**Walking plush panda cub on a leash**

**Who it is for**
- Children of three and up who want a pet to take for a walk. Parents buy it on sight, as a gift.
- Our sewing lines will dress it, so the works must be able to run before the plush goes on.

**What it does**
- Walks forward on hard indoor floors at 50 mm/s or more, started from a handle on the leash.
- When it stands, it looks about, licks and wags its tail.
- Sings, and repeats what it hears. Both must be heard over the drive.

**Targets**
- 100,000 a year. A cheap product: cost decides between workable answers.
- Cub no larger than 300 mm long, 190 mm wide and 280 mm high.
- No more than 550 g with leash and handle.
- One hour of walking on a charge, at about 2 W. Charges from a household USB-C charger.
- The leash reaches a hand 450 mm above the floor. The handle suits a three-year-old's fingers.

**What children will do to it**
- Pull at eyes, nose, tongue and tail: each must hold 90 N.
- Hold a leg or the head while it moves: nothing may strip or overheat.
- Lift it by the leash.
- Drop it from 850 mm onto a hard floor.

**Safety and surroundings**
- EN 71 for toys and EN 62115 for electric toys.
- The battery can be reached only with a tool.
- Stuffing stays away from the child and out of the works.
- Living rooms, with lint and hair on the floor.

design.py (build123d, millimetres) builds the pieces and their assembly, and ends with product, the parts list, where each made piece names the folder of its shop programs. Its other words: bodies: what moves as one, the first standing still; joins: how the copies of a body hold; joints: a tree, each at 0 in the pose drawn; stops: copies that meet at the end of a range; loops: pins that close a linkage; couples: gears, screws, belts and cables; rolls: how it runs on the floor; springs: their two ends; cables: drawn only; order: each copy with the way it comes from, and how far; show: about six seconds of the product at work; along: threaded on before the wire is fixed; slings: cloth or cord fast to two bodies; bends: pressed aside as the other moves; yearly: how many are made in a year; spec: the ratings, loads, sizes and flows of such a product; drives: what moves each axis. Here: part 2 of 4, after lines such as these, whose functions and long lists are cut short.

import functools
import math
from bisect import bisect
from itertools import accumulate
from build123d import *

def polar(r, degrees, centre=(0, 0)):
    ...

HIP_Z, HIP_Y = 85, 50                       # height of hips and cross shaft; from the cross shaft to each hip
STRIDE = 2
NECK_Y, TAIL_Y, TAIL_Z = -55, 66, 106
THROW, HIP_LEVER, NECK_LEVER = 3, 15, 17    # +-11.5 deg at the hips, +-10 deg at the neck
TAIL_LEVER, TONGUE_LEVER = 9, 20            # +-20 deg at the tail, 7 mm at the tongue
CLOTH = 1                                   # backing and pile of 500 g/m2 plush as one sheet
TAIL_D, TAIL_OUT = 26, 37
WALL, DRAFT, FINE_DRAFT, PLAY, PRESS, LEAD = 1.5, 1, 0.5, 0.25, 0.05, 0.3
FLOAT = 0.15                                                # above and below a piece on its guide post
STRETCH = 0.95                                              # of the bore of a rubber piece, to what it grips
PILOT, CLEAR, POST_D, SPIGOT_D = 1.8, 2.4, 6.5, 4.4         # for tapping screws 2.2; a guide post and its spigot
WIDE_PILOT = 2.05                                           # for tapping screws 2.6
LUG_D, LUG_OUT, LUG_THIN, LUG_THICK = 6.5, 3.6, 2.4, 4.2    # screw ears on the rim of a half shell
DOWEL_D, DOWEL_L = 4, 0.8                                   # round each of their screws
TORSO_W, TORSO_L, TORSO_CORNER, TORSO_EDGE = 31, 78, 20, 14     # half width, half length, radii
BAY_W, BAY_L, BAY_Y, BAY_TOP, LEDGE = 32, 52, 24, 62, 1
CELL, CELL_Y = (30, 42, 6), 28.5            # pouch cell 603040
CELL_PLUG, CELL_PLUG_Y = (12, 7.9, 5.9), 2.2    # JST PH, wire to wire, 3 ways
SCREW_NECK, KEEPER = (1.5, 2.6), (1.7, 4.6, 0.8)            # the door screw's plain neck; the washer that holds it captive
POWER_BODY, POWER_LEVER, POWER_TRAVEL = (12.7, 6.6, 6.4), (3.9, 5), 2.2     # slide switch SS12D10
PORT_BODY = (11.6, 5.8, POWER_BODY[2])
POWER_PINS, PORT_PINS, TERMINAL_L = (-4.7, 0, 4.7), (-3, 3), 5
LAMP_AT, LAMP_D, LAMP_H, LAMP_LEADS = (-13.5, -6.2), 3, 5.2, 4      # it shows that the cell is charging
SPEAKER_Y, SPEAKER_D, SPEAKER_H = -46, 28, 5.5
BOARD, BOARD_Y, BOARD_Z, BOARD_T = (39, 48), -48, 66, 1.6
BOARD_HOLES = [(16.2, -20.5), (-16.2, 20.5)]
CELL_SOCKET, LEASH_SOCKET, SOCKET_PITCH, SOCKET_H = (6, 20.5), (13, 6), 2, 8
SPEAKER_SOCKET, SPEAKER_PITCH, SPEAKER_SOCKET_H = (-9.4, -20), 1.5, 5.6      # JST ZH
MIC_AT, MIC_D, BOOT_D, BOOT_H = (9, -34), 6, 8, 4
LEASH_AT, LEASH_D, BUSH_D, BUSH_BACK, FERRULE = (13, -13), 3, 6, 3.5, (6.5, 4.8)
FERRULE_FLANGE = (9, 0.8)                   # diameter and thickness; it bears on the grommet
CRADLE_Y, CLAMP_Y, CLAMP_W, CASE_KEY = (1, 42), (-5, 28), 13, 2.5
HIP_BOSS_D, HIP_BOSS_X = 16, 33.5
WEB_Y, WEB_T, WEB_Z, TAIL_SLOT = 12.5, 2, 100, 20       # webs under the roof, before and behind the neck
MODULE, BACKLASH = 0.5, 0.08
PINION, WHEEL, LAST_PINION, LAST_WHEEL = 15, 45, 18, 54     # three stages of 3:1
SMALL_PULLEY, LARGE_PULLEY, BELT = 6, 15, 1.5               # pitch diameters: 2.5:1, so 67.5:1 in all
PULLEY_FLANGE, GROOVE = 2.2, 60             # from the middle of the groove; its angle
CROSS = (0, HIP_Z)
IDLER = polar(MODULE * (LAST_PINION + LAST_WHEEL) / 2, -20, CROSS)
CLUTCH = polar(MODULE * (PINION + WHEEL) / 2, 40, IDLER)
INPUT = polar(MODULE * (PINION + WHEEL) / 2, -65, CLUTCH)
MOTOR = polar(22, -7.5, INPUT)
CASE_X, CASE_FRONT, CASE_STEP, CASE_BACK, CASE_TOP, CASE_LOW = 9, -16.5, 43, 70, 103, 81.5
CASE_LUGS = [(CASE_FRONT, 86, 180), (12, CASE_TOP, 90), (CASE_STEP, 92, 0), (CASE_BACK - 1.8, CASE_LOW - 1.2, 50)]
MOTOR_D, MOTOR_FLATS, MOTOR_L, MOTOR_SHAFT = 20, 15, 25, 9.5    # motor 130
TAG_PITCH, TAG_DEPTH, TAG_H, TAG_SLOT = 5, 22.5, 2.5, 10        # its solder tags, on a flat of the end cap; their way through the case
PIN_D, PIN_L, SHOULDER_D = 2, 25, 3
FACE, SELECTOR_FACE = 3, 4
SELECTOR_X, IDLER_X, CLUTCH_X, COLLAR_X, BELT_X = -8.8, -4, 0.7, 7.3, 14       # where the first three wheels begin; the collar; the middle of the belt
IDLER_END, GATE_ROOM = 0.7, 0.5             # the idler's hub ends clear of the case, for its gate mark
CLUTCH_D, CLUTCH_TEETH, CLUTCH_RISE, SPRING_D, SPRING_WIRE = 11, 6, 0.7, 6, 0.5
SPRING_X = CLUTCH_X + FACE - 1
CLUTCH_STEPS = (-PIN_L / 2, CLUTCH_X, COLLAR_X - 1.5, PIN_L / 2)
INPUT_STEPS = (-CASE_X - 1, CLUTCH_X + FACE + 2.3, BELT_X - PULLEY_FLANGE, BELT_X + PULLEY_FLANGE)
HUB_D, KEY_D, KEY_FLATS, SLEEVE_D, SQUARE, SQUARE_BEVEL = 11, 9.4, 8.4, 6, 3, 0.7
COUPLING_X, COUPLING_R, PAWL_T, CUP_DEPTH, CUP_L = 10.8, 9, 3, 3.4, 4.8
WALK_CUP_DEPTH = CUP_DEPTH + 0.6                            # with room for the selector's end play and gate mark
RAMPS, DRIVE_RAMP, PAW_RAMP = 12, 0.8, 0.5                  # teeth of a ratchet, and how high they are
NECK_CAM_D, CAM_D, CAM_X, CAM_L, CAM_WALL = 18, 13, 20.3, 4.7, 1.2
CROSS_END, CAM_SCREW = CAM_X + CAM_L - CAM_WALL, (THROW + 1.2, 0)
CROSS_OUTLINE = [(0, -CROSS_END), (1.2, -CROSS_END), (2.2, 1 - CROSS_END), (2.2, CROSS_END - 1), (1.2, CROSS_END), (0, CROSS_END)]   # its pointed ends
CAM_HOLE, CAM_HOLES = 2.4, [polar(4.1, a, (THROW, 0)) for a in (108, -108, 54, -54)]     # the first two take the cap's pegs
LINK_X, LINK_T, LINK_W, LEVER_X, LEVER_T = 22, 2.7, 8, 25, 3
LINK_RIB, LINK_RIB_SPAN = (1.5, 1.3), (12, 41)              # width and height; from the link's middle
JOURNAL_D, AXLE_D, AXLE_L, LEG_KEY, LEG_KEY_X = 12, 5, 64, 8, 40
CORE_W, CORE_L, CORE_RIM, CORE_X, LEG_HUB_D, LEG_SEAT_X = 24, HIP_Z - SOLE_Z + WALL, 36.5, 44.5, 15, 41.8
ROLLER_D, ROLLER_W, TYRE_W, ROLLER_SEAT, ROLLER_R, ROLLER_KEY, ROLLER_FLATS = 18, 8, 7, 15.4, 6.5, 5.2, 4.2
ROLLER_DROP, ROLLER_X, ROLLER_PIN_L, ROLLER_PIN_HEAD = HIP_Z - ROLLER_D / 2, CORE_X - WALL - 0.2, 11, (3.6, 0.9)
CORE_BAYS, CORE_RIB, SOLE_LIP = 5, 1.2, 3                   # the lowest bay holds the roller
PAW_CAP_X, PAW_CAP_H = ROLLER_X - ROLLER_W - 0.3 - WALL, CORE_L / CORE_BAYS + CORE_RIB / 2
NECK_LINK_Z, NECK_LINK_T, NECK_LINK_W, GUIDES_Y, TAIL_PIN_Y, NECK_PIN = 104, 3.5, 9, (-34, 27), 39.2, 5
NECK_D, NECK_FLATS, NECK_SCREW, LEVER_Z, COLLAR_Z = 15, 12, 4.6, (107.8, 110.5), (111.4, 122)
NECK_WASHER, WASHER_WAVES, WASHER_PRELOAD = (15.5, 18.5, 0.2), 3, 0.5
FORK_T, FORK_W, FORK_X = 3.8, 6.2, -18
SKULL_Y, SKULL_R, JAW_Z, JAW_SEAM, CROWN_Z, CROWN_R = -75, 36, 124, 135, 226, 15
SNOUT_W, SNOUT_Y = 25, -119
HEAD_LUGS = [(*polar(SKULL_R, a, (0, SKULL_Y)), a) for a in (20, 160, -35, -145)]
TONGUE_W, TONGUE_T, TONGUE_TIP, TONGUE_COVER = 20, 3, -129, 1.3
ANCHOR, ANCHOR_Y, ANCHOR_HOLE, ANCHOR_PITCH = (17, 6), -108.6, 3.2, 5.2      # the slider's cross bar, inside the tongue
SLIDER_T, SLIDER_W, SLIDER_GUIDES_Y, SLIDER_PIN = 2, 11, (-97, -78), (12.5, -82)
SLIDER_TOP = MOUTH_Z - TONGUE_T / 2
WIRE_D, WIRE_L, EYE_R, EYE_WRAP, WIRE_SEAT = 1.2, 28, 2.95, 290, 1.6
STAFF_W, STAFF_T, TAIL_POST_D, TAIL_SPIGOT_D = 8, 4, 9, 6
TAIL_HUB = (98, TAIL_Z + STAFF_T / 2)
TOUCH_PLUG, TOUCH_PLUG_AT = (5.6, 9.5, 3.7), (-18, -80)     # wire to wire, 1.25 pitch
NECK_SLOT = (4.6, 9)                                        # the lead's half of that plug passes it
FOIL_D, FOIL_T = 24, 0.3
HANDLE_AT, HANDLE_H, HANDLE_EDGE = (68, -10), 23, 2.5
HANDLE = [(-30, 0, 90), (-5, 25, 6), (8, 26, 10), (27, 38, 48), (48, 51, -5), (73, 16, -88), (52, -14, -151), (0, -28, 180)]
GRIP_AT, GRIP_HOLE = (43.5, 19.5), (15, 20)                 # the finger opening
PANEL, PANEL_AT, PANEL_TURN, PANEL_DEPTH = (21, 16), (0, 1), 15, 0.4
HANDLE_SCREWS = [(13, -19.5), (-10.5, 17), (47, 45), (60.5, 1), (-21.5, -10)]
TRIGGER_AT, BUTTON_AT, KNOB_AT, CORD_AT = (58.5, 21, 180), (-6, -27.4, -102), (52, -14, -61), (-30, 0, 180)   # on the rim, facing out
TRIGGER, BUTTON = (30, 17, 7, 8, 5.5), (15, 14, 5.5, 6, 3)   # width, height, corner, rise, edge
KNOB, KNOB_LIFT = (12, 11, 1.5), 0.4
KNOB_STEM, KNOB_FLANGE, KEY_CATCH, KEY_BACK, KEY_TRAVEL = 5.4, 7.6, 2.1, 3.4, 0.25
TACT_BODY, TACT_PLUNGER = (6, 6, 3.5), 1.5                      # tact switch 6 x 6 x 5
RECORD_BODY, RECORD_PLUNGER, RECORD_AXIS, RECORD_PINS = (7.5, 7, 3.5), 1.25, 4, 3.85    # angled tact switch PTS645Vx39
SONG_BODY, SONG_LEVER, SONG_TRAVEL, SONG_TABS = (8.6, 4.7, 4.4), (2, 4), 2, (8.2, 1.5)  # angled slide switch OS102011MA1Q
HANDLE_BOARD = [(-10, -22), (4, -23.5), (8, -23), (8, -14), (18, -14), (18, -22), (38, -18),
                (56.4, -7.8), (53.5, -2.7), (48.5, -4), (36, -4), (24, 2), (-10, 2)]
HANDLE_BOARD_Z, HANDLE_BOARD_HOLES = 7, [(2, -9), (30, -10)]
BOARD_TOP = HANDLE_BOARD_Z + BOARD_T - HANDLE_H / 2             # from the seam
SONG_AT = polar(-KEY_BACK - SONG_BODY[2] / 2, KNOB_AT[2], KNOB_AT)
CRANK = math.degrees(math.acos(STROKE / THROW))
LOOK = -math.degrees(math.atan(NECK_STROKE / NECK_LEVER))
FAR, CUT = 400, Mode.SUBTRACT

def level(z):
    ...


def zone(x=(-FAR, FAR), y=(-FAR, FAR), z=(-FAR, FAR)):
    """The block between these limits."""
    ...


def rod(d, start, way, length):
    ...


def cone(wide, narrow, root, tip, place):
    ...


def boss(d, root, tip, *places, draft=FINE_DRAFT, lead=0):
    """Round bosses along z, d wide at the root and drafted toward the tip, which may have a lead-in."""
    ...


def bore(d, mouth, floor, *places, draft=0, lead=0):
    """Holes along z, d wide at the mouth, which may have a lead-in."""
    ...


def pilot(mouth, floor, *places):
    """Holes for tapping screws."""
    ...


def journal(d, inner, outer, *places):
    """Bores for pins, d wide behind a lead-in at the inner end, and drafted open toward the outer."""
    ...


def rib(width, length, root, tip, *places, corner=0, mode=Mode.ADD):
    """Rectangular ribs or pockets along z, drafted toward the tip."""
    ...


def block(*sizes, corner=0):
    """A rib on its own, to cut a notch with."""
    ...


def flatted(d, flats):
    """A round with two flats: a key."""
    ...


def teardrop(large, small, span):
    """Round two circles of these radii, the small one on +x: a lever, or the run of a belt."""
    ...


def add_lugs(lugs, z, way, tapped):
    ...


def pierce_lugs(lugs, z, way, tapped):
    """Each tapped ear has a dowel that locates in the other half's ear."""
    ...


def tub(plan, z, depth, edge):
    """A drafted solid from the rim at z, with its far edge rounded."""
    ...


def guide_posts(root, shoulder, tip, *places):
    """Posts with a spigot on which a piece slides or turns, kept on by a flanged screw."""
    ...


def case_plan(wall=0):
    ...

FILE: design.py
def case_half(way):
    extrude(case_plan(), amount=way * (CASE_X + WALL), taper=DRAFT)
    add_lugs(CASE_LUGS, 0, way, way > 0)
    # two keys straddle the cell bay
    rib(CASE_KEY, CASE_KEY + 1, 0, way * (CASE_X + WALL), *[(BAY_Y + s * (BAY_L / 2 + WALL + CASE_KEY / 2), BAY_TOP + 0.5 - CASE_KEY / 2) for s in (1, -1)])
    extrude(case_plan(WALL), amount=way * CASE_X, taper=DRAFT, mode=CUT)
    pierce_lugs(CASE_LUGS, 0, way, way > 0)
    bore(HUB_D + PLAY, way * CASE_X, way * (CASE_X + WALL), CROSS, lead=LEAD)
    boss(5, way * CASE_X, way * (PIN_L / 2 + 1.3), IDLER, CLUTCH)


def make_left_case():
    seat, idler_seat = INPUT_STEPS[1] + 0.2, IDLER_END + GATE_ROOM
    with BuildPart() as case:
        case_half(1)
        boss(5, CASE_X, idler_seat, IDLER)
        boss(SHOULDER_D + 3, CASE_X, seat, INPUT)
        bore(PIN_D + PLAY, idler_seat, PIN_L / 2 + 0.2, IDLER, draft=FINE_DRAFT, lead=LEAD)
        journal(SHOULDER_D + 0.15, seat, CASE_X + WALL, INPUT)
        journal(PIN_D + 0.15, CASE_X, PIN_L / 2 + 1.3, CLUTCH)
        bore(6.15, CASE_X, CASE_X + WALL, MOTOR, lead=LEAD)    # the front bearing boss of a motor 130
    return case.part


def tag_slot():
    """The motor's tags and suppressor slide in along it, and its lead comes out of it."""
    return block(TAG_SLOT, 2 * TAG_H + 2, 0, CASE_X - MOTOR_L - 0.2, (MOTOR[0], MOTOR[1] + MOTOR_FLATS / 2 + TAG_H))


def make_right_case():
    back = CASE_X - MOTOR_L - 0.2
    with BuildPart() as case:
        case_half(-1)
        boss(5, -CASE_X, IDLER_X - 2.2, CLUTCH)
        boss(5, -CASE_X, CLUTCH_X - 2, INPUT)
        bore(PIN_D + 0.12, -CASE_X, -PIN_L / 2 - 0.2, IDLER, lead=LEAD)
        journal(PIN_D + 0.15, IDLER_X - 2.2, -PIN_L / 2 - 1.3, CLUTCH)
        journal(PIN_D + 0.15, CLUTCH_X - 2, -CASE_X - WALL, INPUT)
        # cup for the motor's end
        extrude(Pos(*MOTOR, -CASE_X - WALL) * flatted(MOTOR_D + 3.3, MOTOR_FLATS + 3.3), amount=back + CASE_X, taper=FINE_DRAFT)
        extrude(Pos(*MOTOR, -CASE_X) * flatted(MOTOR_D + 0.3, MOTOR_FLATS + 0.3), amount=back + CASE_X, taper=FINE_DRAFT, mode=CUT)
        bore(10.3, back, back - WALL, MOTOR, lead=LEAD)
        add(tag_slot(), mode=CUT)
    return case.part


def gear_outline(teeth):
    """Involute teeth of 20 degrees, the first on +x."""
    r, pressure = MODULE * teeth / 2, math.radians(20)
    base, root, tip = r * math.cos(pressure), r - 1.25 * MODULE, r + MODULE
    involute = lambda a: math.tan(a) - a
    half = lambda at: math.degrees((math.pi * MODULE / 2 - BACKLASH) / (2 * r) + involute(pressure) - involute(math.acos(min(1, base / at))))
    radii, outline = (root, (root + tip) / 2, tip), []
    for k in range(teeth):
        a = 360 * k / teeth
        rising, falling = [polar(at, a - half(at)) for at in radii], [polar(at, a + half(at)) for at in radii[::-1]]
        outline += [Edge.make_three_point_arc(*rising), Edge.make_line(rising[-1], falling[0]),
                    Edge.make_three_point_arc(*falling), Edge.make_line(falling[-1], polar(root, a + 360 / teeth - half(root)))]
    return Face(Wire(outline))


def add_teeth(teeth, start, end):
    extrude(Pos(0, 0, start) * gear_outline(teeth), amount=end - start, dir=(0, 0, 1))


def core_wheel(teeth, face, depth, hub):
    """Thins a wheel's web between hub and rim, from the face at that height."""
    bore(MODULE * teeth - 4.2, face, face - depth, draft=DRAFT)
    boss(hub, face - depth, face)


def clutch_teeth(grow=0):
    """Ridges with 45 degree flanks, which ride out of their grooves at 0.1 N m on the cross shaft."""
    with BuildPart() as ridges:
        for k in range(CLUTCH_TEETH):
            with BuildSketch(Plane.YZ.rotated((0, 0, 360 * k / CLUTCH_TEETH)).offset(2.8 - grow)):
                Trapezoid(2 * CLUTCH_RISE + 0.6 + 2 * grow, CLUTCH_RISE + grow, 45, align=(Align.CENTER, Align.MIN))
            extrude(amount=2.4 + 2 * grow)
    return Pos(0, 0, CLUTCH_X) * ridges.part


def make_input_pinion():
    with BuildPart() as pinion:
        add_teeth(PINION, CLUTCH_X - 0.3, CLUTCH_X + FACE + 0.3)
        boss(4.6, CLUTCH_X - 0.3, CLUTCH_X - 1.8)
        boss(5, CLUTCH_X + FACE + 0.3, INPUT_STEPS[1])
        bore(PIN_D - PRESS, INPUT_STEPS[1], -CASE_X, lead=LEAD / 2)
    return pinion.part


def make_clutch_wheel():
    with BuildPart() as wheel:
        add_teeth(WHEEL, CLUTCH_X, CLUTCH_X + FACE)
        core_wheel(WHEEL, CLUTCH_X + FACE, 1, SPRING_D - 2 * SPRING_WIRE - 0.3)
        add(clutch_teeth(0.05), mode=CUT)
        bore(SHOULDER_D + 0.15, CLUTCH_X, CASE_X, lead=LEAD)
    return wheel.part


def make_clutch_pinion():
    """The back of its flange stays clear of the idler, whatever end play the two take up."""
    back = IDLER_X + FACE + GATE_ROOM + 0.3
    with BuildPart() as pinion:
        boss(CLUTCH_D, CLUTCH_X, back)
        add_teeth(PINION, IDLER_X - 0.3, back)
        boss(4.6, IDLER_X - 0.3, IDLER_X - 2)
        add(clutch_teeth())
        bore(PIN_D - PRESS, CLUTCH_STEPS[1], -CASE_X, lead=LEAD / 2)
    return pinion.part


def make_clutch_collar():
    with BuildPart() as collar:
        boss(SPRING_D + 2, COLLAR_X, CASE_X - 0.2)
        boss(SPRING_D - 2 * SPRING_WIRE - 0.3, COLLAR_X, CLUTCH_STEPS[2])
        bore(PIN_D - PRESS, CLUTCH_STEPS[2], CASE_X, lead=LEAD / 2)
    return collar.part


def make_clutch_spring():
    with BuildPart() as spring:
        with BuildSketch():
            Circle(SPRING_D / 2)
            Circle(SPRING_D / 2 - SPRING_WIRE, mode=CUT)
        extrude(amount=COLLAR_X - SPRING_X)
    return spring.part


def make_idler_gear():
    with BuildPart() as gear:
        add_teeth(WHEEL, IDLER_X, IDLER_X + FACE)
        core_wheel(WHEEL, IDLER_X + FACE, 1.2, 5)
        boss(4.9, IDLER_X + FACE, IDLER_END)
        add_teeth(LAST_PINION, SELECTOR_X, IDLER_X)
        bore(PIN_D + 0.15, SELECTOR_X, CASE_X, lead=LEAD)
    return gear.part


def make_selector():
    """The last wheel. Its hub runs in both case walls, carries a pawl wheel at each end, and bears the cross shaft."""
    key_end, spigot_end = COUPLING_X + CUP_DEPTH - 0.1, CAM_X - 0.1
    with BuildPart() as selector:
        add_teeth(LAST_WHEEL, SELECTOR_X, SELECTOR_X + SELECTOR_FACE)
        bore(MODULE * LAST_WHEEL - 4.2, SELECTOR_X + SELECTOR_FACE, SELECTOR_X + 2, draft=DRAFT)
        boss(HUB_D + 0.3, SELECTOR_X + 2, COUPLING_X)
        boss(HUB_D, SELECTOR_X, -COUPLING_X)
        for way in (1, -1):
            extrude(Pos(0, 0, way * COUPLING_X) * flatted(KEY_D + 0.03, KEY_FLATS + 0.03), amount=way * (key_end - COUPLING_X), taper=FINE_DRAFT)
        boss(KEY_FLATS - 0.1, -key_end, -spigot_end, lead=LEAD / 2)
        middle = (key_end - spigot_end) / 2
        bore(SLEEVE_D + PLAY, key_end, middle, draft=FINE_DRAFT)
        bore(SLEEVE_D + PLAY, -spigot_end, middle, draft=FINE_DRAFT)
    return selector.part


def pulley(pitch):
    """Adds a wheel with a V groove, whose flanks wedge the round belt."""
    flank = math.radians(GROOVE / 2)
    apex, floor, rim = pitch / 2 - BELT / 2 / math.sin(flank), pitch / 2 - BELT / 2 - 0.25, pitch / 2 + 1.1
    side = [(0, PULLEY_FLANGE), (rim, PULLEY_FLANGE), *[(r, (r - apex) * math.tan(flank)) for r in (rim, floor)]]
    if floor > 5:
        side[1:1] = [(2.3, PULLEY_FLANGE), (2.35, 0.8), (floor - 1.2, 0.8), (floor - 1.1, PULLEY_FLANGE)]      # a web between hub and rim
    with BuildPart() as wheel:
        with BuildSketch(Plane.XZ):
            Polygon(*side, *[(r, -z) for r, z in side[::-1]], align=None)
        revolve()
    add(wheel.part)


def make_small_pulley():
    """The floor of its bore stops on the end of the motor's shaft."""
    floor = CASE_X + MOTOR_SHAFT - BELT_X
    with BuildPart() as wheel:
        pulley(SMALL_PULLEY)
        boss(4.6, PULLEY_FLANGE, floor + 1)
        bore(PIN_D - PRESS, -PULLEY_FLANGE, floor, lead=LEAD)
    return wheel.part


def make_large_pulley():
    with BuildPart() as wheel:
        pulley(LARGE_PULLEY)
        bore(PIN_D - PRESS, -PULLEY_FLANGE, PULLEY_FLANGE, lead=LEAD / 2)
    return wheel.part


def make_belt():
    run = teardrop(LARGE_PULLEY / 2, SMALL_PULLEY / 2, math.dist(INPUT, MOTOR)).wire()
    with BuildPart() as belt:
        with BuildSketch(run ^ 0) as cord:
            Circle(BELT / 2)
        sweep(cord.sketch, run)
    return belt.part


def shaft(d, length):
    with BuildPart() as pin:
        Cylinder(d / 2, length)
        chamfer(pin.edges().filter_by(GeomType.CIRCLE), LEAD)
    return pin.part


def stepped_outline(steps):
    """As (radius, place), from one end of the axis to the other."""
    start, first, second, end = steps
    r, shoulder = PIN_D / 2, SHOULDER_D / 2
    return [(0, start), (r - LEAD, start), (r, start + LEAD), (r, first), (shoulder, first), (shoulder, second), (r, second), (r, end - LEAD), (r - LEAD, end), (0, end)]


def stepped_shaft(steps):
    with BuildPart() as pin:
        with BuildSketch(Plane.XZ):
            Polygon(*stepped_outline(steps), align=None)
        revolve()
    return pin.part


def make_gear_pin():
    return shaft(PIN_D, PIN_L)


def make_clutch_pin():
    """Knurled under the pinion and the collar; the clutch wheel is loose on its thick part."""
    return stepped_shaft(CLUTCH_STEPS)


def make_input_shaft():
    """Knurled under the pinion and the pulley; its thick part runs in the left case."""
    return stepped_shaft(INPUT_STEPS)


def make_hip_axle():
    return shaft(AXLE_D, AXLE_L)


def keyed_square(side):
    """The corners of the cross shaft's section. Two are bevelled, so that the cams go on only opposite each other."""
    a, b = side / 2, side / 2 - SQUARE_BEVEL
    return [(-a, -a), (a, -a), (a, b), (b, a), (-b, a), (-a, b)]


def make_cross_shaft():
    with BuildPart() as bar:
        with BuildSketch():
            Polygon(*keyed_square(SQUARE), align=None)
        extrude(amount=CROSS_END, both=True)
        with BuildSketch(Plane.XZ):
            Polygon(*CROSS_OUTLINE, align=None)
        revolve(mode=Mode.INTERSECT)
    return bar.part


# ---- One-way couplings: two springy arms in a ring of ramp teeth
def ratchet_cup(r, rise, hand=1, depth=CUP_DEPTH):
    """Cuts the ring of teeth, from its mouth at z = 0."""
    pitch = 360 / RAMPS
    with BuildSketch() as ring:
        with BuildLine():
            for k in range(RAMPS):
                ramp = [polar(r - rise * (1 - f), hand * pitch * (k + f)) for f in (0, 0.5, 1)]
                ThreePointArc(*ramp)
                Line(ramp[-1], polar(r - rise, hand * pitch * (k + 1)))
        make_face()
    extrude(ring.sketch, amount=depth, dir=(0, 0, 1), mode=CUT)


def pawl_wheel(r, rise, arm, key, flats):
    """It drives the cup anticlockwise; the other way its arms duck under the ramps. They are drawn free, their tips 0.1 into the cup."""
    outer, hub = r - rise - 0.15, key / 2 + 1.1
    inner = outer - arm
    with BuildPart() as wheel:
        with BuildSketch():
            Circle(hub)
            for a in (-1, 179):
                with BuildLine():
                    ThreePointArc(*[polar(outer, a - d) for d in (135, 80, 22)])
                    Polyline(polar(outer, a - 22), polar(r + 0.1, a), polar(inner, a))
                    ThreePointArc(*[polar(inner, a - d) for d in (0, 60, 115)])
                    Polyline(polar(inner, a - 115), polar(hub - 0.3, a - 115), polar(hub - 0.3, a - 135), polar(outer, a - 135))
                make_face()
            add(flatted(key - PRESS, flats - PRESS), mode=CUT)
        extrude(amount=PAWL_T)
    return wheel.part


def make_drive_pawls():
    return pawl_wheel(COUPLING_R, DRIVE_RAMP, 0.9, KEY_D, KEY_FLATS)


def make_paw_pawls():
    return pawl_wheel(ROLLER_R, PAW_RAMP, 0.7, ROLLER_KEY, ROLLER_FLATS)


def square_bore(mouth, floor):
    """A press fit for the cross shaft, with a lead-in."""
    with BuildSketch(level(mouth)) as hole:
        Polygon(*keyed_square(SQUARE - PRESS), align=None)
    extrude(hole.sketch, amount=floor - mouth, dir=(0, 0, 1), mode=CUT)
    add(cone(1.5 * SQUARE, SQUARE - 0.5, mouth, mouth + 1, (0, 0)), mode=CUT)


def make_walk_ratchet():
    """Its floor stands clear of the selector's end, which so turns backward without dragging it."""
    with BuildPart() as cup:
        boss(2 * (COUPLING_R + WALL), 0, CUP_L, draft=DRAFT)
        ratchet_cup(COUPLING_R, DRIVE_RAMP, depth=WALK_CUP_DEPTH)
        boss(SLEEVE_D, WALK_CUP_DEPTH, -1.5, lead=LEAD / 2)
        square_bore(-1.5, CUP_L)
    return cup.part


def make_neck_cam():
    end = CAM_X - 0.3 - COUPLING_X
    with BuildPart() as cam:
        boss(2 * (COUPLING_R + WALL), CUP_L, 0, draft=DRAFT)
        boss(NECK_CAM_D, CUP_L, end, (THROW, 0), lead=LEAD)
        ratchet_cup(COUPLING_R, DRIVE_RAMP)
        bore(KEY_FLATS + PLAY, end, CUP_DEPTH, draft=FINE_DRAFT)
        for d, r, a in ((4.4, 8, 20), (3.2, 7.3, 58)):
            bore(d, end, CUP_L, polar(r, a), polar(r, -a), draft=FINE_DRAFT)
    return cam.part


def make_walk_cam():
    """The floor of its bore stops on the shaft's end, and its sleeve pushes the ratchet to its place."""
    sleeve_end = COUPLING_X + CUP_L - CAM_X
    with BuildPart() as cam:
        boss(CAM_D + 4, 0, LINK_X - CAM_X - 0.3, (THROW, 0))
        boss(CAM_D, LINK_X - CAM_X - 0.3, CAM_L, (THROW, 0), lead=LEAD)
        boss(SLEEVE_D, 0, sleeve_end, lead=LEAD / 2)
        square_bore(sleeve_end, CROSS_END - CAM_X)
        bore(CAM_HOLE, CAM_L, 1.4, *CAM_HOLES, draft=FINE_DRAFT)
        pilot(CAM_L, 0, CAM_SCREW)
    return cam.part


def make_cam_cap():
    """The cam's outer flange: it keeps the side link on."""
    with BuildPart() as cap:
        boss(CAM_D + 4, 0, CAM_WALL, (THROW, 0))
        boss(CAM_HOLE - 0.2, 0, -1.5, *CAM_HOLES[:2], lead=LEAD)
        bore(CLEAR, CAM_WALL, 0, CAM_SCREW)
    return cap.part


# ---- Legs, drawn along z like the gearbox, about the hip
def make_side_link():
    """The front lever hangs and the rear one stands, so the legs of a side swing against each other. Ribs on both faces keep it from bowing."""
    ends = [(-HIP_Y, -HIP_LEVER), (HIP_Y, HIP_LEVER)]
    ring, (width, height), (start, end) = CAM_D + PLAY, LINK_RIB, LINK_RIB_SPAN
    with BuildPart() as link:
        with BuildSketch():
            SlotCenterPoint((0, 0), ends[1], LINK_W)
            SlotCenterToCenter(2 * THROW + 1, ring + 9, rotation=90)
            with Locations(*ends):
                Circle(SPIGOT_D / 2 + 2.8)
            SlotCenterToCenter(2 * THROW + 1, ring, rotation=90, mode=CUT)
        extrude(amount=LINK_T / 2, both=True)
        with BuildSketch(Plane.XY.rotated((0, 0, math.degrees(math.atan2(HIP_LEVER, HIP_Y))))):
            with GridLocations(start + end, LINK_W - width, 2, 2):
                Rectangle(end - start, width)
        extrude(amount=LINK_T / 2 + height, both=True)
        bore(SPIGOT_D + PLAY, -LINK_T / 2, LINK_T / 2, *ends)
    return link.part


def leg_key(size, corner):
    """The drafted square by which a coupler turns its leg."""
    root = HIP_BOSS_X + 0.2
    with BuildPart() as square:
        for z in (root, LEG_KEY_X):
            side = size - 2 * (z - root) * math.tan(math.radians(FINE_DRAFT))
            with BuildSketch(level(z)):
                RectangleRounded(side, side, corner)
        loft(ruled=True)
    return square.part


def make_leg_coupler():
    with BuildPart() as coupler:
        extrude(Pos(0, 0, LEVER_X) * Rot(0, 0, -90) * teardrop(JOURNAL_D / 2 + 2, SPIGOT_D / 2 + 2.3, HIP_LEVER), amount=LEVER_T, dir=(0, 0, 1))
        # a flanged screw keeps the link on the lever's pin
        boss(SPIGOT_D, LEVER_X, LINK_X - 0.3, (0, -HIP_LEVER), lead=LEAD)
        pilot(LINK_X - 0.3, LEVER_X + LEVER_T, (0, -HIP_LEVER))
        boss(AXLE_D + 3.6, LEVER_X, LINK_X - 3)
        # the cone leads the coupler in between the torso's walls
        boss(JOURNAL_D + 3.8, LEVER_X + LEVER_T, TORSO_W - WALL - 0.4, draft=45)
        boss(JOURNAL_D + 0.05, TORSO_W - WALL - 0.4, HIP_BOSS_X + 0.2)
        add(leg_key(LEG_KEY, 0.6))
        chamfer(coupler.faces().sort_by(Axis.Z)[-1].edges(), LEAD)
        bore(AXLE_D + PLAY + 0.1, LINK_X - 3, AXLE_L / 2 + 0.3, draft=FINE_DRAFT, lead=LEAD)
        bore(WIDE_PILOT, LEG_KEY_X, AXLE_L / 2)
    return coupler.part


def roller_gap(floor):
    """The half of the sole's opening that reaches from the rim to this floor."""
    return block(ROLLER_D + 0.5, 3 * WALL, CORE_RIM, floor, (0, WALL / 2 - CORE_L))


def add_sole(back):
    """Half of the hard sole. Its lip stands out on three sides, and the fur is glued on top of it."""
    reach = abs(back - CORE_RIM) + SOLE_LIP
    with BuildPart() as sole:
        with BuildSketch(level(CORE_RIM)) as section:
            with Locations((0, WALL / 2 - CORE_L)):
                Rectangle(CORE_W + 2 * SOLE_LIP, WALL)
        extrude(section.sketch, amount=math.copysign(reach, back - CORE_RIM), dir=(0, 0, 1), taper=FINE_DRAFT)
        fillet(sole.faces().sort_by(Axis.Z)[-1 if back > CORE_RIM else 0].edges().sort_by(SortBy.LENGTH)[:2], SOLE_LIP)
    add(sole.part)


def make_leg_core():
    web, paw, bay = CORE_X - WALL, (0, -ROLLER_DROP), CORE_L / CORE_BAYS
    with BuildPart() as core:
        for wall, mode in ((0, Mode.ADD), (WALL, CUT)):
            with BuildSketch(level(CORE_RIM)) as plan:
                with Locations((0, (CORE_W / 2 - CORE_L) / 2)):
                    Rectangle(CORE_W - 2 * wall, CORE_L + CORE_W / 2 - 2 * wall)
                fillet(plan.vertices().group_by(Axis.Y)[-1], CORE_W / 2 - 2 - wall)
            extrude(amount=CORE_X - wall - CORE_RIM, taper=DRAFT, mode=mode)
        add_sole(CORE_X)
        add(roller_gap(web), mode=CUT)
        rib(CORE_W - WALL, CORE_RIB, web, CORE_RIM, *[(0, -k * bay) for k in range(1, CORE_BAYS)])
        rib(1.4, 3 * bay, web, CORE_RIM, *[(x, -1.5 * bay) for x in (4, -4)])
        # hub, keyed and screwed to the coupler
        boss(LEG_HUB_D, web, HIP_BOSS_X + 0.2, draft=DRAFT)
        add(leg_key(LEG_KEY + 0.12, 0.5), mode=CUT)
        bore(LEG_KEY, CORE_X, LEG_SEAT_X, draft=DRAFT)
        bore(2.8, LEG_KEY_X, LEG_SEAT_X)
        # key for the pawls, and the seat of the roller's pin
        extrude(Pos(*paw, web) * flatted(ROLLER_KEY, ROLLER_FLATS), amount=-PAWL_T - 0.3)
        bore(PIN_D - 0.03, web - PAWL_T - 0.3, CORE_X, paw, lead=LEAD)
    return core.part


def make_paw_cap():
    """It shuts the roller's bay against fibre, bears the pin's other end, and is the seat for its head."""
    middle, floor, peg = (0, PAW_CAP_H / 2 - CORE_L), PAW_CAP_X + WALL, 2
    with BuildPart() as cap:
        rib(CORE_W, PAW_CAP_H, CORE_RIM, PAW_CAP_X, middle)
        rib(CORE_W - 2 * WALL, PAW_CAP_H - WALL - CORE_RIB, CORE_RIM, floor, (0, middle[1] + (WALL - CORE_RIB) / 2), mode=CUT)
        add_sole(PAW_CAP_X)
        add(roller_gap(floor), mode=CUT)
        # two pegs locate in the bay's upper corners
        corners = [(s * (CORE_W / 2 - WALL - peg / 2 - 0.1), PAW_CAP_H - CORE_L - CORE_RIB - peg / 2 - 0.1) for s in (1, -1)]
        rib(peg + 1, peg + 1, floor, CORE_RIM, *corners)
        boss(peg, CORE_RIM, CORE_RIM + 1.5, *corners, lead=LEAD)
        bore(PIN_D + 0.1, PAW_CAP_X, floor, (0, -ROLLER_DROP), lead=LEAD / 2)
    return cap.part


def roller(hand):
    with BuildPart() as hub:
        boss(ROLLER_SEAT, TYRE_W, 0, lead=LEAD / 2)
        boss(ROLLER_SEAT + 1.4, TYRE_W, ROLLER_W)       # keeps the tyre on
        ratchet_cup(ROLLER_R, PAW_RAMP, hand)
        bore(ROLLER_SEAT - 2.8, ROLLER_W, CUP_L, draft=DRAFT)
        boss(PIN_D + 2.8, CUP_L, ROLLER_W)
        bore(PIN_D + 0.2, ROLLER_W, 0, lead=LEAD / 2)
    return hub.part


def make_left_roller():
    return roller(-1)


def make_right_roller():
    return roller(1)


def make_tyre():
    with BuildPart() as tyre:
        boss(ROLLER_D, 0, TYRE_W)
        chamfer(tyre.edges().filter_by(GeomType.CIRCLE).sort_by(Axis.Z)[-1], 0.4)
        bore(ROLLER_SEAT - 0.4, 0, TYRE_W, draft=FINE_DRAFT)
    return tyre.part


def make_roller_pin():
    with BuildPart() as pin:
        boss(PIN_D, 0, ROLLER_PIN_L, draft=0)
        chamfer(pin.edges().sort_by(Axis.Z)[-1], 0.2)
        boss(ROLLER_PIN_HEAD[0], 0, -ROLLER_PIN_HEAD[1], draft=0)
        fillet(pin.edges().sort_by(Axis.Z)[0], 0.3)
    return pin.part


# ---- Neck, tongue and tail, drawn in mid stroke
def guide_slots(z, depth, stroke, *places):
    with BuildSketch(level(z)) as slots:
        with Locations(*places):
            SlotCenterToCenter(2 * stroke + 0.4, SPIGOT_D + PLAY, rotation=90)
    extrude(slots.sketch, amount=depth, mode=CUT)


def make_neck_link():
    """Its fork straddles the neck cam; its pin rocks the neck, and its post pulls the tail's wire."""
    x, top, tail = -NECK_LEVER, NECK_LINK_Z + NECK_LINK_T, (-NECK_LEVER, TAIL_PIN_Y)
    with BuildPart() as link:
        with BuildSketch(level(NECK_LINK_Z)):
            SlotCenterPoint((x, (NECK_Y + TAIL_PIN_Y) / 2), tail, NECK_LINK_W)
        extrude(amount=NECK_LINK_T)
        tip, crotch = HIP_Z - THROW - 2, HIP_Z + THROW + NECK_CAM_D / 2 + 0.6
        with BuildSketch(level(NECK_LINK_Z)):
            with Locations((FORK_X, 0)):
                Rectangle(FORK_T, NECK_CAM_D + 2 * FORK_W)
        extrude(amount=tip - NECK_LINK_Z, taper=FINE_DRAFT)
        with BuildSketch(level(tip)):
            with Locations((FORK_X, 0)):
                Rectangle(2 * FORK_T, NECK_CAM_D + 0.4)
        extrude(amount=crotch - tip, taper=FINE_DRAFT, mode=CUT)
        boss(NECK_PIN, top, top + 3.5, (x, NECK_Y), lead=LEAD)
        boss(SPIGOT_D, NECK_LINK_Z, NECK_LINK_Z - WIRE_SEAT, tail)
        boss(SPIGOT_D + 0.6, top, top + 1, tail)
        pilot(NECK_LINK_Z - WIRE_SEAT, top + 1, tail)
        guide_slots(NECK_LINK_Z, NECK_LINK_T, THROW, *[(x, y) for y in GUIDES_Y])
    return link.part


def make_neck_shaft():
    """Hollow, for the touch sensor's lead; two flats key it to the jaw."""
    screws, (under, lever) = [(NECK_SCREW, 0), (-NECK_SCREW, 0)], LEVER_Z
    with BuildPart() as neck:
        with BuildSketch(level(under)):
            add(Rot(0, 0, 180) * teardrop(NECK_D / 2 + 1.8, NECK_PIN / 2 + 3, NECK_LEVER + 0.3))
            with Locations((-NECK_LEVER, 0)):
                SlotCenterToCenter(1.2, NECK_PIN + PLAY, mode=CUT)
        extrude(amount=lever - under)
        boss(NECK_D, lever, JAW_Z, lead=LEAD)
        for flat in ((NECK_FLATS / 2, FAR), (-FAR, -NECK_FLATS / 2)):
            add(zone(y=flat, z=(COLLAR_Z[1] - 0.2, FAR)), mode=CUT)
        bore(NECK_D - 2 * WALL, under, JAW_Z - 6, draft=FINE_DRAFT)
        rib(*NECK_SLOT, JAW_Z, JAW_Z - 6, (0, 0), corner=1, mode=CUT)
        pilot(JAW_Z, JAW_Z - 6, *screws)
    return neck.part


def jaw_plan(wall=0):
    with BuildSketch() as plan:
        with Locations((0, SKULL_Y)):
            Circle(SKULL_R - wall)
        with Locations((0, SNOUT_Y + 15)):
            RectangleRounded(SNOUT_W - 2 * wall, 30 - 2 * wall, 4.5 - wall)
        fillet(plan.vertices().filter_by(lambda v: SNOUT_Y + 6 < v.Y < SKULL_Y - 20), 1.5 + wall)
    return plan.sketch


def jaw_slots():
    """One for the tongue, one for the fixed post."""
    return [block(TONGUE_W + 1, 9, JAW_SEAM, SLIDER_TOP - SLIDER_T - 0.3, (0, SNOUT_Y + 1)),
            block(POST_D + 1, POST_D + 8, JAW_Z + 2 * WALL, JAW_Z - 0.5, (TONGUE_LEVER - 0.15, NECK_Y), corner=POST_D / 2)]

def make_jaw():
    floor, neck, crest = JAW_Z + WALL, (0, NECK_Y), SLIDER_TOP - SLIDER_T - 0.4
    # ribs lead the head's weight to the neck
    with BuildPart() as ribs:
        rib(WEB_T, 2 * SKULL_R, floor - 0.4, crest, *[(x, SLIDER_GUIDES_Y[0] - 2 + SKULL_R) for x in (8, -8)])
        rib(3 * SKULL_R, WEB_T, floor - 0.4, crest, (0, NECK_Y - 10), (0, NECK_Y + 10))
        add(tub(jaw_plan(WALL / 2), JAW_SEAM, JAW_Z + WALL / 2 - JAW_SEAM, 3 - WALL / 2), mode=Mode.INTERSECT)
    with BuildPart() as jaw:
        add(tub(jaw_plan(), JAW_SEAM, JAW_Z - JAW_SEAM, 3))
        add_lugs(HEAD_LUGS, JAW_SEAM, -1, True)
        add(tub(jaw_plan(WALL), JAW_SEAM, floor - JAW_SEAM, 3 - WALL), mode=CUT)
        add(ribs.part)
        pierce_lugs(HEAD_LUGS, JAW_SEAM, -1, True)
        add(jaw_slots(), mode=CUT)
        # keyed socket for the neck shaft; its rim rides on the collar
        boss(NECK_D + 3.4, JAW_Z, COLLAR_Z[1], neck)
        extrude(Pos(*neck, COLLAR_Z[1]) * flatted(NECK_D, NECK_FLATS + 0.15), amount=JAW_Z - COLLAR_Z[1], mode=CUT)
        bore(CLEAR, JAW_Z, floor, (NECK_SCREW, NECK_Y), (-NECK_SCREW, NECK_Y))
        rib(*NECK_SLOT, floor, JAW_Z, neck, corner=1, mode=CUT)
        guide_posts(floor - 0.4, SLIDER_TOP - SLIDER_T - FLOAT, SLIDER_TOP + FLOAT, *[(0, y) for y in SLIDER_GUIDES_Y])
    return jaw.part


@functools.cache
def skull_form(wall=0):
    with BuildPart() as dome:
        with BuildSketch(Plane.XZ) as profile:
            top = SKULL_R - (CROWN_Z - JAW_SEAM) * math.tan(math.radians(2))
            Polygon((0, JAW_SEAM), (SKULL_R - wall, JAW_SEAM), (top - wall, CROWN_Z - wall), (0, CROWN_Z - wall), align=None)
            fillet(profile.vertices().group_by(Axis.Y)[-1].sort_by(Axis.X)[-1], top - CROWN_R - wall)
        revolve()
    return Pos(0, SKULL_Y) * dome.part


def make_skull():
    with BuildPart() as skull:
        add(skull_form())
        add_lugs(HEAD_LUGS, JAW_SEAM, 1, False)
        rib(SNOUT_W, 30, JAW_SEAM, JAW_SEAM + WALL, (0, SNOUT_Y + 15), corner=4.5)
        add(skull_form(WALL), mode=CUT)
        pierce_lugs(HEAD_LUGS, JAW_SEAM, 1, False)
    return skull.part


def make_tongue_slider():
    bottom, back = SLIDER_TOP - SLIDER_T, SLIDER_GUIDES_Y[1] + 8.5
    with BuildPart() as slider:
        with BuildSketch(level(bottom)):
            with Locations((0, (ANCHOR_Y + back) / 2)):
                RectangleRounded(SLIDER_W, back - ANCHOR_Y, 2)
            SlotCenterPoint((SLIDER_PIN[0] / 2, SLIDER_PIN[1]), SLIDER_PIN, 7)
            with Locations((0, ANCHOR_Y)):
                RectangleRounded(*ANCHOR, 1)
                with GridLocations(ANCHOR_PITCH, 0, 3, 1):
                    Circle(ANCHOR_HOLE / 2, mode=CUT)
        extrude(amount=SLIDER_T)
        boss(SPIGOT_D, SLIDER_TOP, SLIDER_TOP + WIRE_SEAT, SLIDER_PIN)
        boss(SPIGOT_D + 0.6, bottom, bottom - 2, SLIDER_PIN)
        pilot(SLIDER_TOP + WIRE_SEAT, bottom - 2, SLIDER_PIN)
        guide_slots(bottom, SLIDER_T, 3.6, *[(0, y) for y in SLIDER_GUIDES_Y])
    return slider.part


def make_tongue():
    """Moulded round the slider's cross bar and through its three holes, so that it can't be pulled off."""
    root, slider = ANCHOR[1] + 2 * TONGUE_COVER, make_tongue_slider()
    back = ANCHOR_Y + root / 2
    with BuildPart() as tongue:
        with BuildSketch(level(SLIDER_TOP)) as plan:
            with Locations((0, (TONGUE_TIP + back) / 2)):
                Rectangle(TONGUE_W, back - TONGUE_TIP)
            fillet(plan.vertices().group_by(Axis.Y)[0], TONGUE_W / 2 - 1)
            fillet(plan.vertices().group_by(Axis.Y)[-1], 2)
        extrude(amount=TONGUE_T)
        fillet(tongue.faces().sort_by(Axis.Z)[-1].edges(), 1.2)
        rib(TONGUE_W, root, SLIDER_TOP, SLIDER_TOP - SLIDER_T - TONGUE_COVER, (0, ANCHOR_Y), corner=2)
        add(slider, mode=CUT)
    return tongue.part


def make_wire_link():
    """An eye at each end, on the x axis; the shank runs along their -y side."""
    with BuildPart() as wire:
        with BuildLine() as path:
            CenterArc((0, 0), EYE_R, -90 - EYE_WRAP, EYE_WRAP)
            Line((0, -EYE_R), (WIRE_L, -EYE_R))
            CenterArc((WIRE_L, 0), EYE_R, -90, EYE_WRAP)
        with BuildSketch(path.wire() ^ 0):
            Circle(WIRE_D / 2)
        sweep()
    return wire.part


def make_tail_staff():
    """It ends in a ring that fills the tail's cover and is stitched into its seam. The edges of the shell's slot take a push up or down."""
    pin, under = (-TAIL_LEVER, 0), TAIL_Z - STAFF_T / 2
    ring, hub = math.sqrt((TAIL_D / 2 - CLOTH) ** 2 - (STAFF_T / 2) ** 2), TAIL_SPIGOT_D + 3.4
    with BuildPart() as staff:
        boss(2 * ring, under, TAIL_HUB[1], (0, TAIL_OUT))
        rib(STAFF_W, TAIL_OUT, under, TAIL_HUB[1], (0, TAIL_OUT / 2))
        bore(2 * ring - 6, TAIL_HUB[1], under, (0, TAIL_OUT), draft=DRAFT)
        rib(3, 2 * ring - 3, under, TAIL_HUB[1], (0, TAIL_OUT))         # a spoke braces the ring against a pull
        rib(TAIL_LEVER + 3.5, 7, under, TAIL_HUB[1], (-TAIL_LEVER / 2 - 1.75, 0), corner=3.4)
        boss(hub + 1, under, TAIL_HUB[1])
        boss(hub, under, TAIL_HUB[0])
        boss(SPIGOT_D, under, under - WIRE_SEAT, pin)
        pilot(under - WIRE_SEAT, TAIL_HUB[1], pin)
        bore(TAIL_SPIGOT_D + PLAY, TAIL_HUB[1], TAIL_HUB[0], draft=FINE_DRAFT, lead=LEAD)
    return staff.part


def make_touch_foil():
    with BuildPart() as foil:
        with BuildSketch():
            Circle(FOIL_D / 2)
        extrude(amount=FOIL_T)
    return foil.part


def make_microphone_boot():
    with BuildPart() as boot:
        boss(BOOT_D, 0, BOOT_H, draft=0)
        bore(MIC_D * STRETCH - PRESS, 0, BOOT_H - 1)
        bore(2.5, 0, BOOT_H)
    return boot.part


def make_main_board():
    with BuildPart() as board:
        with BuildSketch():
            RectangleRounded(*BOARD, 2)
        extrude(amount=BOARD_T)
        bore(CLEAR, 0, BOARD_T, *BOARD_HOLES)
    return board.part


# ---- Handle
def rim_plane(place):
    """At a place on the handle's seam: z points out of the rim, y up."""
    x, y, a = place
    return Plane((x, y, HANDLE_H / 2), x_dir=(*polar(1, a + 90), 0), z_dir=(*polar(1, a), 0))


def arc_outline(points, grow=0):
    """Pairs of tangent arcs through (x, y, direction), clockwise, moved outward by grow."""
    marks = [(Vector(*polar(grow, a + 90, (x, y))), Vector(*polar(1, a))) for x, y, a in points]
    arcs = []
    for (p, s), (q, t) in zip(marks, marks[1:] + marks[:1]):
        along, bend = (q - p).dot(s + t), 2 * (1 - s.dot(t))
        joint = (p + q + (s - t) * ((math.sqrt(along ** 2 + bend * (q - p).length ** 2) - along) / bend)) / 2
        arcs += [Edge.make_tangent_arc(p, s, joint), Edge.make_tangent_arc(q, -t, joint)]
    return Face(Wire(arcs))


def handle_form(way, wall=0):
    (x, y), (a, b) = GRIP_AT, GRIP_HOLE
    opening = [(x - a, y, 90), (x, y + b, 0), (x + a, y, -90), (x, y - b, 180)]
    depth = HANDLE_H / 2 - wall
    lean = depth * math.tan(math.radians(DRAFT))
    with BuildPart() as half:
        extrude(Pos(0, 0, HANDLE_H / 2) * arc_outline(HANDLE, -wall), amount=way * depth, dir=(0, 0, 1), taper=DRAFT)
        extrude(Pos(0, 0, HANDLE_H / 2 + way * depth) * arc_outline(opening, wall + lean), amount=-way * depth, dir=(0, 0, 1), taper=DRAFT, mode=CUT)
        fillet(half.faces().sort_by(Axis.Z)[-1 if way > 0 else 0].edges(), HANDLE_EDGE - wall)
    return half.part


def handle_windows():
    """The openings for the three controls and the cord, half in each shell."""
    windows = [rim_plane(CORD_AT).location * rod(BUSH_D - PRESS, (0, 0, -WALL - 1), (0, 0, 1), 2 * WALL + 2)]
    for place, (width, height, corner) in ((TRIGGER_AT, TRIGGER[:3]), (BUTTON_AT, BUTTON[:3]), (KNOB_AT, (KNOB_STEM + SONG_TRAVEL + 0.4, KNOB_STEM, 1))):
        with BuildSketch(rim_plane(place).offset(-KEY_BACK - 1)) as window:
            RectangleRounded(width + 0.4, height + 0.4, corner + 0.2)
        windows.append(Solid.extrude(window.sketch.face(), rim_plane(place).z_dir * 13))
    return windows


def handle_half(way):
    add(handle_form(way).cut(handle_form(way, WALL), *handle_windows()))
    face = HANDLE_H / 2 * (1 + way)
    with BuildSketch(level(face)) as round_panel:
        with Locations(PANEL_AT):
            Ellipse(*PANEL, rotation=PANEL_TURN)
    extrude(round_panel.sketch, amount=-way * PANEL_DEPTH, mode=CUT)
    # the trigger's switch lies in a notched rib, against two stops that lean on the outer wall
    seam, floor, (x, y, _), (width, height, depth) = HANDLE_H / 2, face - way * (WALL - 0.2), TRIGGER_AT, TACT_BODY
    front = x + KEY_BACK + TACT_PLUNGER
    with BuildPart() as cradle:
        rib(1.3, width + 3.2, floor, seam + way * (height / 2 - 1.1), (front + 1.1, y))
        rib(width, width + 0.2, seam, seam + way * (height / 2 + 0.05), (front, y), mode=CUT)
        rib(8, 1.3, floor, seam, *[(front + depth + 3.88, y + dy) for dy in (-1.8, 1.8)])
        add(handle_form(way, WALL / 2), mode=Mode.INTERSECT)
    add(cradle.part)


def make_handle_top():
    seam = HANDLE_H / 2
    with BuildPart() as top:
        handle_half(1)
        boss(6.9, HANDLE_H - WALL + 0.2, seam, *HANDLE_SCREWS)
        bore(4.6, HANDLE_H, seam + LUG_THIN, *HANDLE_SCREWS, draft=FINE_DRAFT)
        bore(DOWEL_D + 0.2, seam, seam + DOWEL_L, *HANDLE_SCREWS)
        bore(CLEAR, seam, seam + LUG_THIN, *HANDLE_SCREWS)
    return top.part


def make_handle_bottom():
    seam = HANDLE_H / 2
    with BuildPart() as bottom:
        handle_half(-1)
        boss(5, WALL - 0.2, seam, *HANDLE_SCREWS)
        boss(DOWEL_D, seam, seam + DOWEL_L, *HANDLE_SCREWS, lead=LEAD)
        pilot(seam + DOWEL_L, WALL + 1, *HANDLE_SCREWS)
        boss(5, WALL - 0.2, HANDLE_BOARD_Z, *HANDLE_BOARD_HOLES)
        pilot(HANDLE_BOARD_Z, WALL, *HANDLE_BOARD_HOLES)
    return bottom.part


def key(width, height, corner, rise, edge):
    """A hollow push key; two tabs keep it in, with free play so that it never holds its switch down, and a ribbed pin presses its switch."""
    with BuildPart() as cap:
        for wall, mode in ((0, Mode.ADD), (1.2, CUT)):
            with BuildPart() as hull:
                for z, inset in ((-KEY_BACK, wall), (rise - wall, wall + 0.15)):
                    with BuildSketch(level(z)):
                        RectangleRounded(width - 2 * inset, height - 2 * inset, corner - inset)
                loft(ruled=True)
                fillet(hull.faces().sort_by(Axis.Z)[-1].edges(), edge - wall)
                if wall:
                    rib(1.8, height, rise, -KEY_BACK, (0, 0), mode=CUT)
                else:
                    rib(4, height + 2.4, -KEY_BACK, -KEY_CATCH, (0, 0))
            add(hull.part, mode=mode)
        boss(3.5, rise - 1, -KEY_BACK)
    return cap.part


def make_trigger():
    return key(*TRIGGER)


def make_button():
    return key(*BUTTON)


def make_knob():
    """Its flange lies behind the wall, so it can't be pulled off."""
    width, height, rise = KNOB
    with BuildPart() as knob:
        with BuildSketch(level(KNOB_LIFT)):
            RectangleRounded(width, height, 1.5)
        extrude(amount=rise)
        boss(5, KNOB_LIFT + rise, rise + 4, draft=8)
        fillet(knob.faces().sort_by(Axis.Z)[-1].edges(), 1.2)
        boss(KNOB_STEM, KNOB_LIFT, -KEY_CATCH, draft=0)
        boss(KNOB_FLANGE, -KEY_CATCH, 0.4 - KEY_BACK)
        with BuildSketch(level(-KEY_BACK)):
            with Locations((0, BOARD_TOP + SONG_BODY[1] / 2)):
                Rectangle(SONG_LEVER[0] - PRESS, SONG_LEVER[0] - PRESS)
        extrude(amount=SONG_LEVER[1], mode=CUT)
    return knob.part


def make_handle_board():
    with BuildPart() as board:
        with BuildSketch() as plan:
            Polygon(*HANDLE_BOARD, align=None)
            fillet(plan.vertices(), 1)
        extrude(amount=BOARD_T)
        bore(CLEAR, 0, BOARD_T, *HANDLE_BOARD_HOLES)
        bore(SONG_TABS[1], 0, BOARD_T, *[polar(s * SONG_TABS[0] / 2, KNOB_AT[2] + 90, SONG_AT) for s in (1, -1)])
    return board.part


# ---- Bought parts
def tapping_screw(d, length, flange=0, neck=None):
    head, height = round(1.9 * d, 1), 0.83 * d
    with BuildPart() as screw:
        with BuildSketch(Plane.XZ):
            brim = [(flange / 2, 0), (flange / 2, 0.6), (head / 2, 0.6)] if flange else [(head / 2, 0)]
            shank = [(d / 2, -neck[1]), (neck[0] / 2, -neck[1]), (neck[0] / 2, 0)] if neck else [(d / 2, 0)]
            Polygon((0, -length), (0.1 * d, -length), (d / 2, 0.8 * d - length), *shank, *brim, (head / 2, 0.58 * height), (head / 3, height), (0, height),
                align=None)
        revolve()
        with BuildSketch(level(height)):
            Rectangle(d, 0.2 * d)
            Rectangle(0.2 * d, d)
        extrude(amount=-0.4 * height, mode=CUT)
    return screw.part


def make_screw():
    return tapping_screw(2.2, 6.5)


def make_leg_screw():
    return tapping_screw(2.6, 8)


def make_flange_screw():
    return tapping_screw(2.2, 5, flange=POST_D)


def make_tail_screw():
    return tapping_screw(2.6, 8, flange=TAIL_SPIGOT_D + 2.5)


def make_door_screw():
    return tapping_screw(2.2, 8, neck=SCREW_NECK)


def make_door_washer():
    """The screw's thread is driven through it; then it lies in the neck, and the screw stays with the door."""
    with BuildPart() as washer:
        boss(KEEPER[1], 0, KEEPER[2], draft=0)
        bore(KEEPER[0], 0, KEEPER[2])
    return washer.part


def make_motor_case():
    with BuildPart() as case:
        extrude(flatted(MOTOR_D, MOTOR_FLATS), amount=-MOTOR_L)
        boss(10, -MOTOR_L, -MOTOR_L - 2, draft=0)
        boss(6, 0, 1.6, draft=0)
        bore(PIN_D + 0.06, 1.6, 1 - MOTOR_L)
        bore(13.4, -3, -19)
        # solder tags, with the suppressor between them
        with Locations((0, MOTOR_FLATS / 2, -TAG_DEPTH)):
            with GridLocations(TAG_PITCH, 0, 2, 1):
                Box(1.5, TAG_H, 0.4, align=(Align.CENTER, Align.MIN, Align.CENTER))
            Box(TAG_PITCH - 1.5, TAG_H - 0.7, 2, align=(Align.CENTER, Align.MIN, Align.MIN))
    return case.part


def make_motor_rotor():
    with BuildPart() as rotor:
        boss(PIN_D, 1.1 - MOTOR_L, MOTOR_SHAFT, draft=0)
        boss(12.8, -3.1, -18.9, draft=0)
    return rotor.part


def make_cell():
    with BuildPart() as cell:
        Box(*CELL, align=(Align.CENTER, Align.CENTER, Align.MIN))
        fillet(cell.edges().filter_by(Axis.Y), 1.5)
    return cell.part


def make_speaker():
    with BuildPart() as speaker:
        with BuildSketch(Plane.XZ):
            r = SPEAKER_D / 2
            Polygon((0, 1.2), (r - 1.5, 0.7), (r - 1.5, 0), (r, 0), (r, 2.4), (8, 3.4), (7.5, SPEAKER_H), (0, SPEAKER_H), align=None)
        revolve()
    return speaker.part


def make_microphone():
    with BuildPart() as capsule:
        boss(MIC_D, 0.3, BOOT_H - 1, draft=0)
    return capsule.part


def make_cell_plug():
    with BuildPart() as plug:
        Box(*CELL_PLUG, align=(Align.CENTER, Align.CENTER, Align.MAX))
        chamfer(plug.edges().filter_by(Axis.X).group_by(Axis.Y)[0], 0.6)
    return plug.part


def make_touch_plug():
    with BuildPart() as plug:
        Box(*TOUCH_PLUG, align=(Align.CENTER, Align.CENTER, Align.MIN))
        chamfer(plug.edges().filter_by(Axis.Y).group_by(Axis.Z)[-1], 0.5)
    return plug.part


def make_charge_lamp():
    with BuildPart() as lamp:
        boss(LAMP_D, 0, LAMP_H - LAMP_D / 2, draft=0)
        with Locations((0, 0, LAMP_H - LAMP_D / 2)):
            Sphere(LAMP_D / 2)
        boss(LAMP_D + 0.8, 0, 1, draft=0)
        with GridLocations(2.5, 0, 2, 1):
            Box(0.5, 0.5, LAMP_LEADS, align=(Align.CENTER, Align.CENTER, Align.MAX))
    return lamp.part


def terminals(places, back, way):
    """Adds solder pins in a row on a housing's back."""
    for x in places:
        add(zone((x - 0.6, x + 0.6), (-0.4, 0.4), sorted((back, back + way * TERMINAL_L))))


def slide_housing(size, lever, travel):
    """Its face lies on z = 0, with the lever toward +z."""
    with BuildPart() as housing:
        Box(*size, align=(Align.CENTER, Align.CENTER, Align.MAX))
        Box(lever + travel, lever + 0.1, 2, align=(Align.CENTER, Align.CENTER, Align.MAX), mode=CUT)
        with Locations((0, 0, -2)):
            Box(lever + 2 + travel, lever + 1.1, 2.1, mode=CUT)
    return housing.part


def slide_lever(width, length):
    with BuildPart() as lever:
        with Locations((0, 0, -2)):
            Box(width + 2, width + 1, 2)
            Box(width, width, length + 2, align=(Align.CENTER, Align.CENTER, Align.MIN))
    return lever.part


def make_power_switch():
    with BuildPart() as switch:
        add(slide_housing(POWER_BODY, POWER_LEVER[0], POWER_TRAVEL))
        terminals(POWER_PINS, -POWER_BODY[2], -1)
    return switch.part


def make_power_lever():
    return slide_lever(*POWER_LEVER)


def make_song_switch():
    return slide_housing(SONG_BODY, SONG_LEVER[0], SONG_TRAVEL)


def make_song_lever():
    return slide_lever(*SONG_LEVER)


def tact_housing(size, axis):
    """The plunger's axis lies so far above its underside."""
    with BuildPart() as housing:
        with Locations((0, -axis)):
            Box(*size, align=(Align.CENTER, Align.MIN, Align.MAX))
        bore(3.5, 0, -1)
        bore(4.5, -1, -1.8 - KEY_TRAVEL)
    return housing.part


def tact_plunger(length):
    with BuildPart() as plunger:
        boss(3.4, length, -1, draft=0)
        boss(4.4, -1, -1.8, draft=0)
    return plunger.part


def make_walk_switch():
    return tact_housing(TACT_BODY, TACT_BODY[1] / 2)


def make_walk_plunger():
    return tact_plunger(TACT_PLUNGER)


def make_record_switch():
    return tact_housing(RECORD_BODY, RECORD_AXIS)


def make_record_plunger():
    return tact_plunger(RECORD_PLUNGER)


def make_neck_washer():
    """A wave washer, at its free height. Its drag holds the head still while the cub walks and the neck's pawls slip."""
    inner, outer, thick = NECK_WASHER
    rise, half = COLLAR_Z[0] - LEVER_Z[1] + WASHER_PRELOAD - thick, 180 / WASHER_WAVES
    trough = polar(inner / 2, half)[1] - 0.2
    with BuildPart() as wave:
        with BuildSketch(Plane.YZ):
            with BuildLine():
                for z in (0, thick):
                    Spline((-trough, z), (0, z + rise), (trough, z), tangents=[(1, 0)] * 3)
                for s in (1, -1):
                    Polyline((s * trough, 0), (s * outer, 0), (s * outer, thick), (s * trough, thick))
            make_face()
        extrude(amount=outer)
        with BuildSketch():
            Polygon((0, 0), polar(2 * outer, -half), polar(2 * outer, half), align=None)
            Circle(outer / 2, mode=Mode.INTERSECT)
            Circle(inner / 2, mode=CUT)
        extrude(amount=outer, both=True, mode=Mode.INTERSECT)
    with BuildPart() as washer:
        with PolarLocations(0, WASHER_WAVES):
            add(wave.part)
    return washer.part


def make_charging_socket():
    with BuildPart() as port:
        Box(*PORT_BODY, align=(Align.CENTER, Align.CENTER, Align.MIN))
        with BuildSketch():
            SlotOverall(8.94, 3.16)
        extrude(amount=-WALL)
        with BuildSketch(level(-WALL)):
            SlotOverall(8.34, 2.56)                     # the mouth of a USB Type-C receptacle
            Rectangle(6.7, 0.7, mode=CUT)
        extrude(amount=6.2, mode=CUT)
        terminals(PORT_PINS, PORT_BODY[2], 1)
    return port.part


def socket(ways):
    """A JST PH header with its keyed plug in it."""
    width = SOCKET_PITCH * (ways - 1) + 3.9
    with BuildPart() as header:
        Box(width, 4.5, SOCKET_H - 2, align=(Align.CENTER, Align.CENTER, Align.MIN))
        Box(width - 0.8, 3.4, SOCKET_H, align=(Align.CENTER, Align.CENTER, Align.MIN))
        with Locations((0, 2.25, 4.5)):
            Box(1, 1, 3.2, mode=CUT)
    return header.part


def make_connector():
    return socket(2)


def make_cell_connector():
    return socket(3)


def make_leash_connector():
    return socket(4)


def make_speaker_connector():
    """A JST ZH header with its plug in it. It carries the cell's plus, so the microphone's and the foil's plugs must not fit it."""
    width = SPEAKER_PITCH + 3
    with BuildPart() as header:
        Box(width, 3.5, 4.5, align=(Align.CENTER, Align.CENTER, Align.MIN))
        Box(width - 0.8, 2.6, SPEAKER_SOCKET_H, align=(Align.CENTER, Align.CENTER, Align.MIN))
    return header.part


def make_cord_grip():
    with BuildPart() as bush:
        boss(BUSH_D, 0, -WALL - 0.2, draft=0)
        boss(BUSH_D + 2, 0, 1.2, draft=0)
        boss(BUSH_D - 0.6, 1.2, 4, draft=5)
        boss(BUSH_D + 1.2, -WALL - 0.2, -BUSH_BACK, draft=0)
        bore(LEASH_D, 4, -BUSH_BACK)
    return bush.part


def make_ferrule():
    """Crimped on the leash behind each grommet, and wider than the hole: it takes the pull."""
    with BuildPart() as ferrule:
        boss(FERRULE[0], 0, -FERRULE[1], draft=0)
        boss(FERRULE_FLANGE[0], 0, -FERRULE_FLANGE[1], draft=0)
        bore(LEASH_D, 0, -FERRULE[1], lead=LEAD)
    return ferrule.part


# ---- Where everything lies
def axle(centre, angle=0, x=0):
    """On a shaft that runs across the cub."""
    return Plane.YZ.location * Pos(*centre, x) * Rot(0, 0, angle)


def heading(a, b):
    return math.degrees(math.atan2(b[1] - a[1], b[0] - a[0]))


def meshing(wheel, angle, wheel_teeth, pinion, pinion_teeth):
    """How a pinion stands in a wheel that is turned by angle."""
    return heading(pinion, wheel) + 180 / pinion_teeth - (angle - heading(wheel, pinion)) * wheel_teeth / pinion_teeth


def wire_place(start, end, z):
    return Pos(*start, z) * Rot(0, 0, heading(start, end))


def spot(place, *point):
    return [round(v, 3) for v in (place * Pos(*point)).position]


FLIP = Rot(180, 0, 0)
IDLER_TURN = meshing(CROSS, CRANK, LAST_WHEEL, IDLER, LAST_PINION)
CLUTCH_TURN = meshing(IDLER, IDLER_TURN, WHEEL, CLUTCH, PINION)
INPUT_TURN = meshing(CLUTCH, CLUTCH_TURN, WHEEL, INPUT, PINION)
# side, y of the hip and angle of the left front, right front, left rear and right rear leg
LEGS = [(side, y, STRIDE * side * y / HIP_Y) for y in (-HIP_Y, HIP_Y) for side in (1, -1)]
HIPS = [axle((y, HIP_Z), angle) * Rot(0, 90 - 90 * side, 0) for side, y, angle in LEGS]
LEVERS = [hip * Rot(0, 0, 180 * (y > 0)) for hip, (_, y, _) in zip(HIPS, LEGS)]
CAMS = [axle(CROSS, CRANK) * turn * Pos(0, 0, CAM_X) for turn in (Pos(), Rot(0, 180, 0))]
PAWS = [hip * Pos(0, -ROLLER_DROP, ROLLER_X) * FLIP for hip in HIPS]
SLEEVES = [Pos(0, y, HIP_Z) * Rot(angle, 0, 0) * Pos(0, 0, -HIP_Z) for _, y, angle in LEGS]
HEAD = Pos(0, NECK_Y) * Rot(0, 0, LOOK) * Pos(0, -NECK_Y)
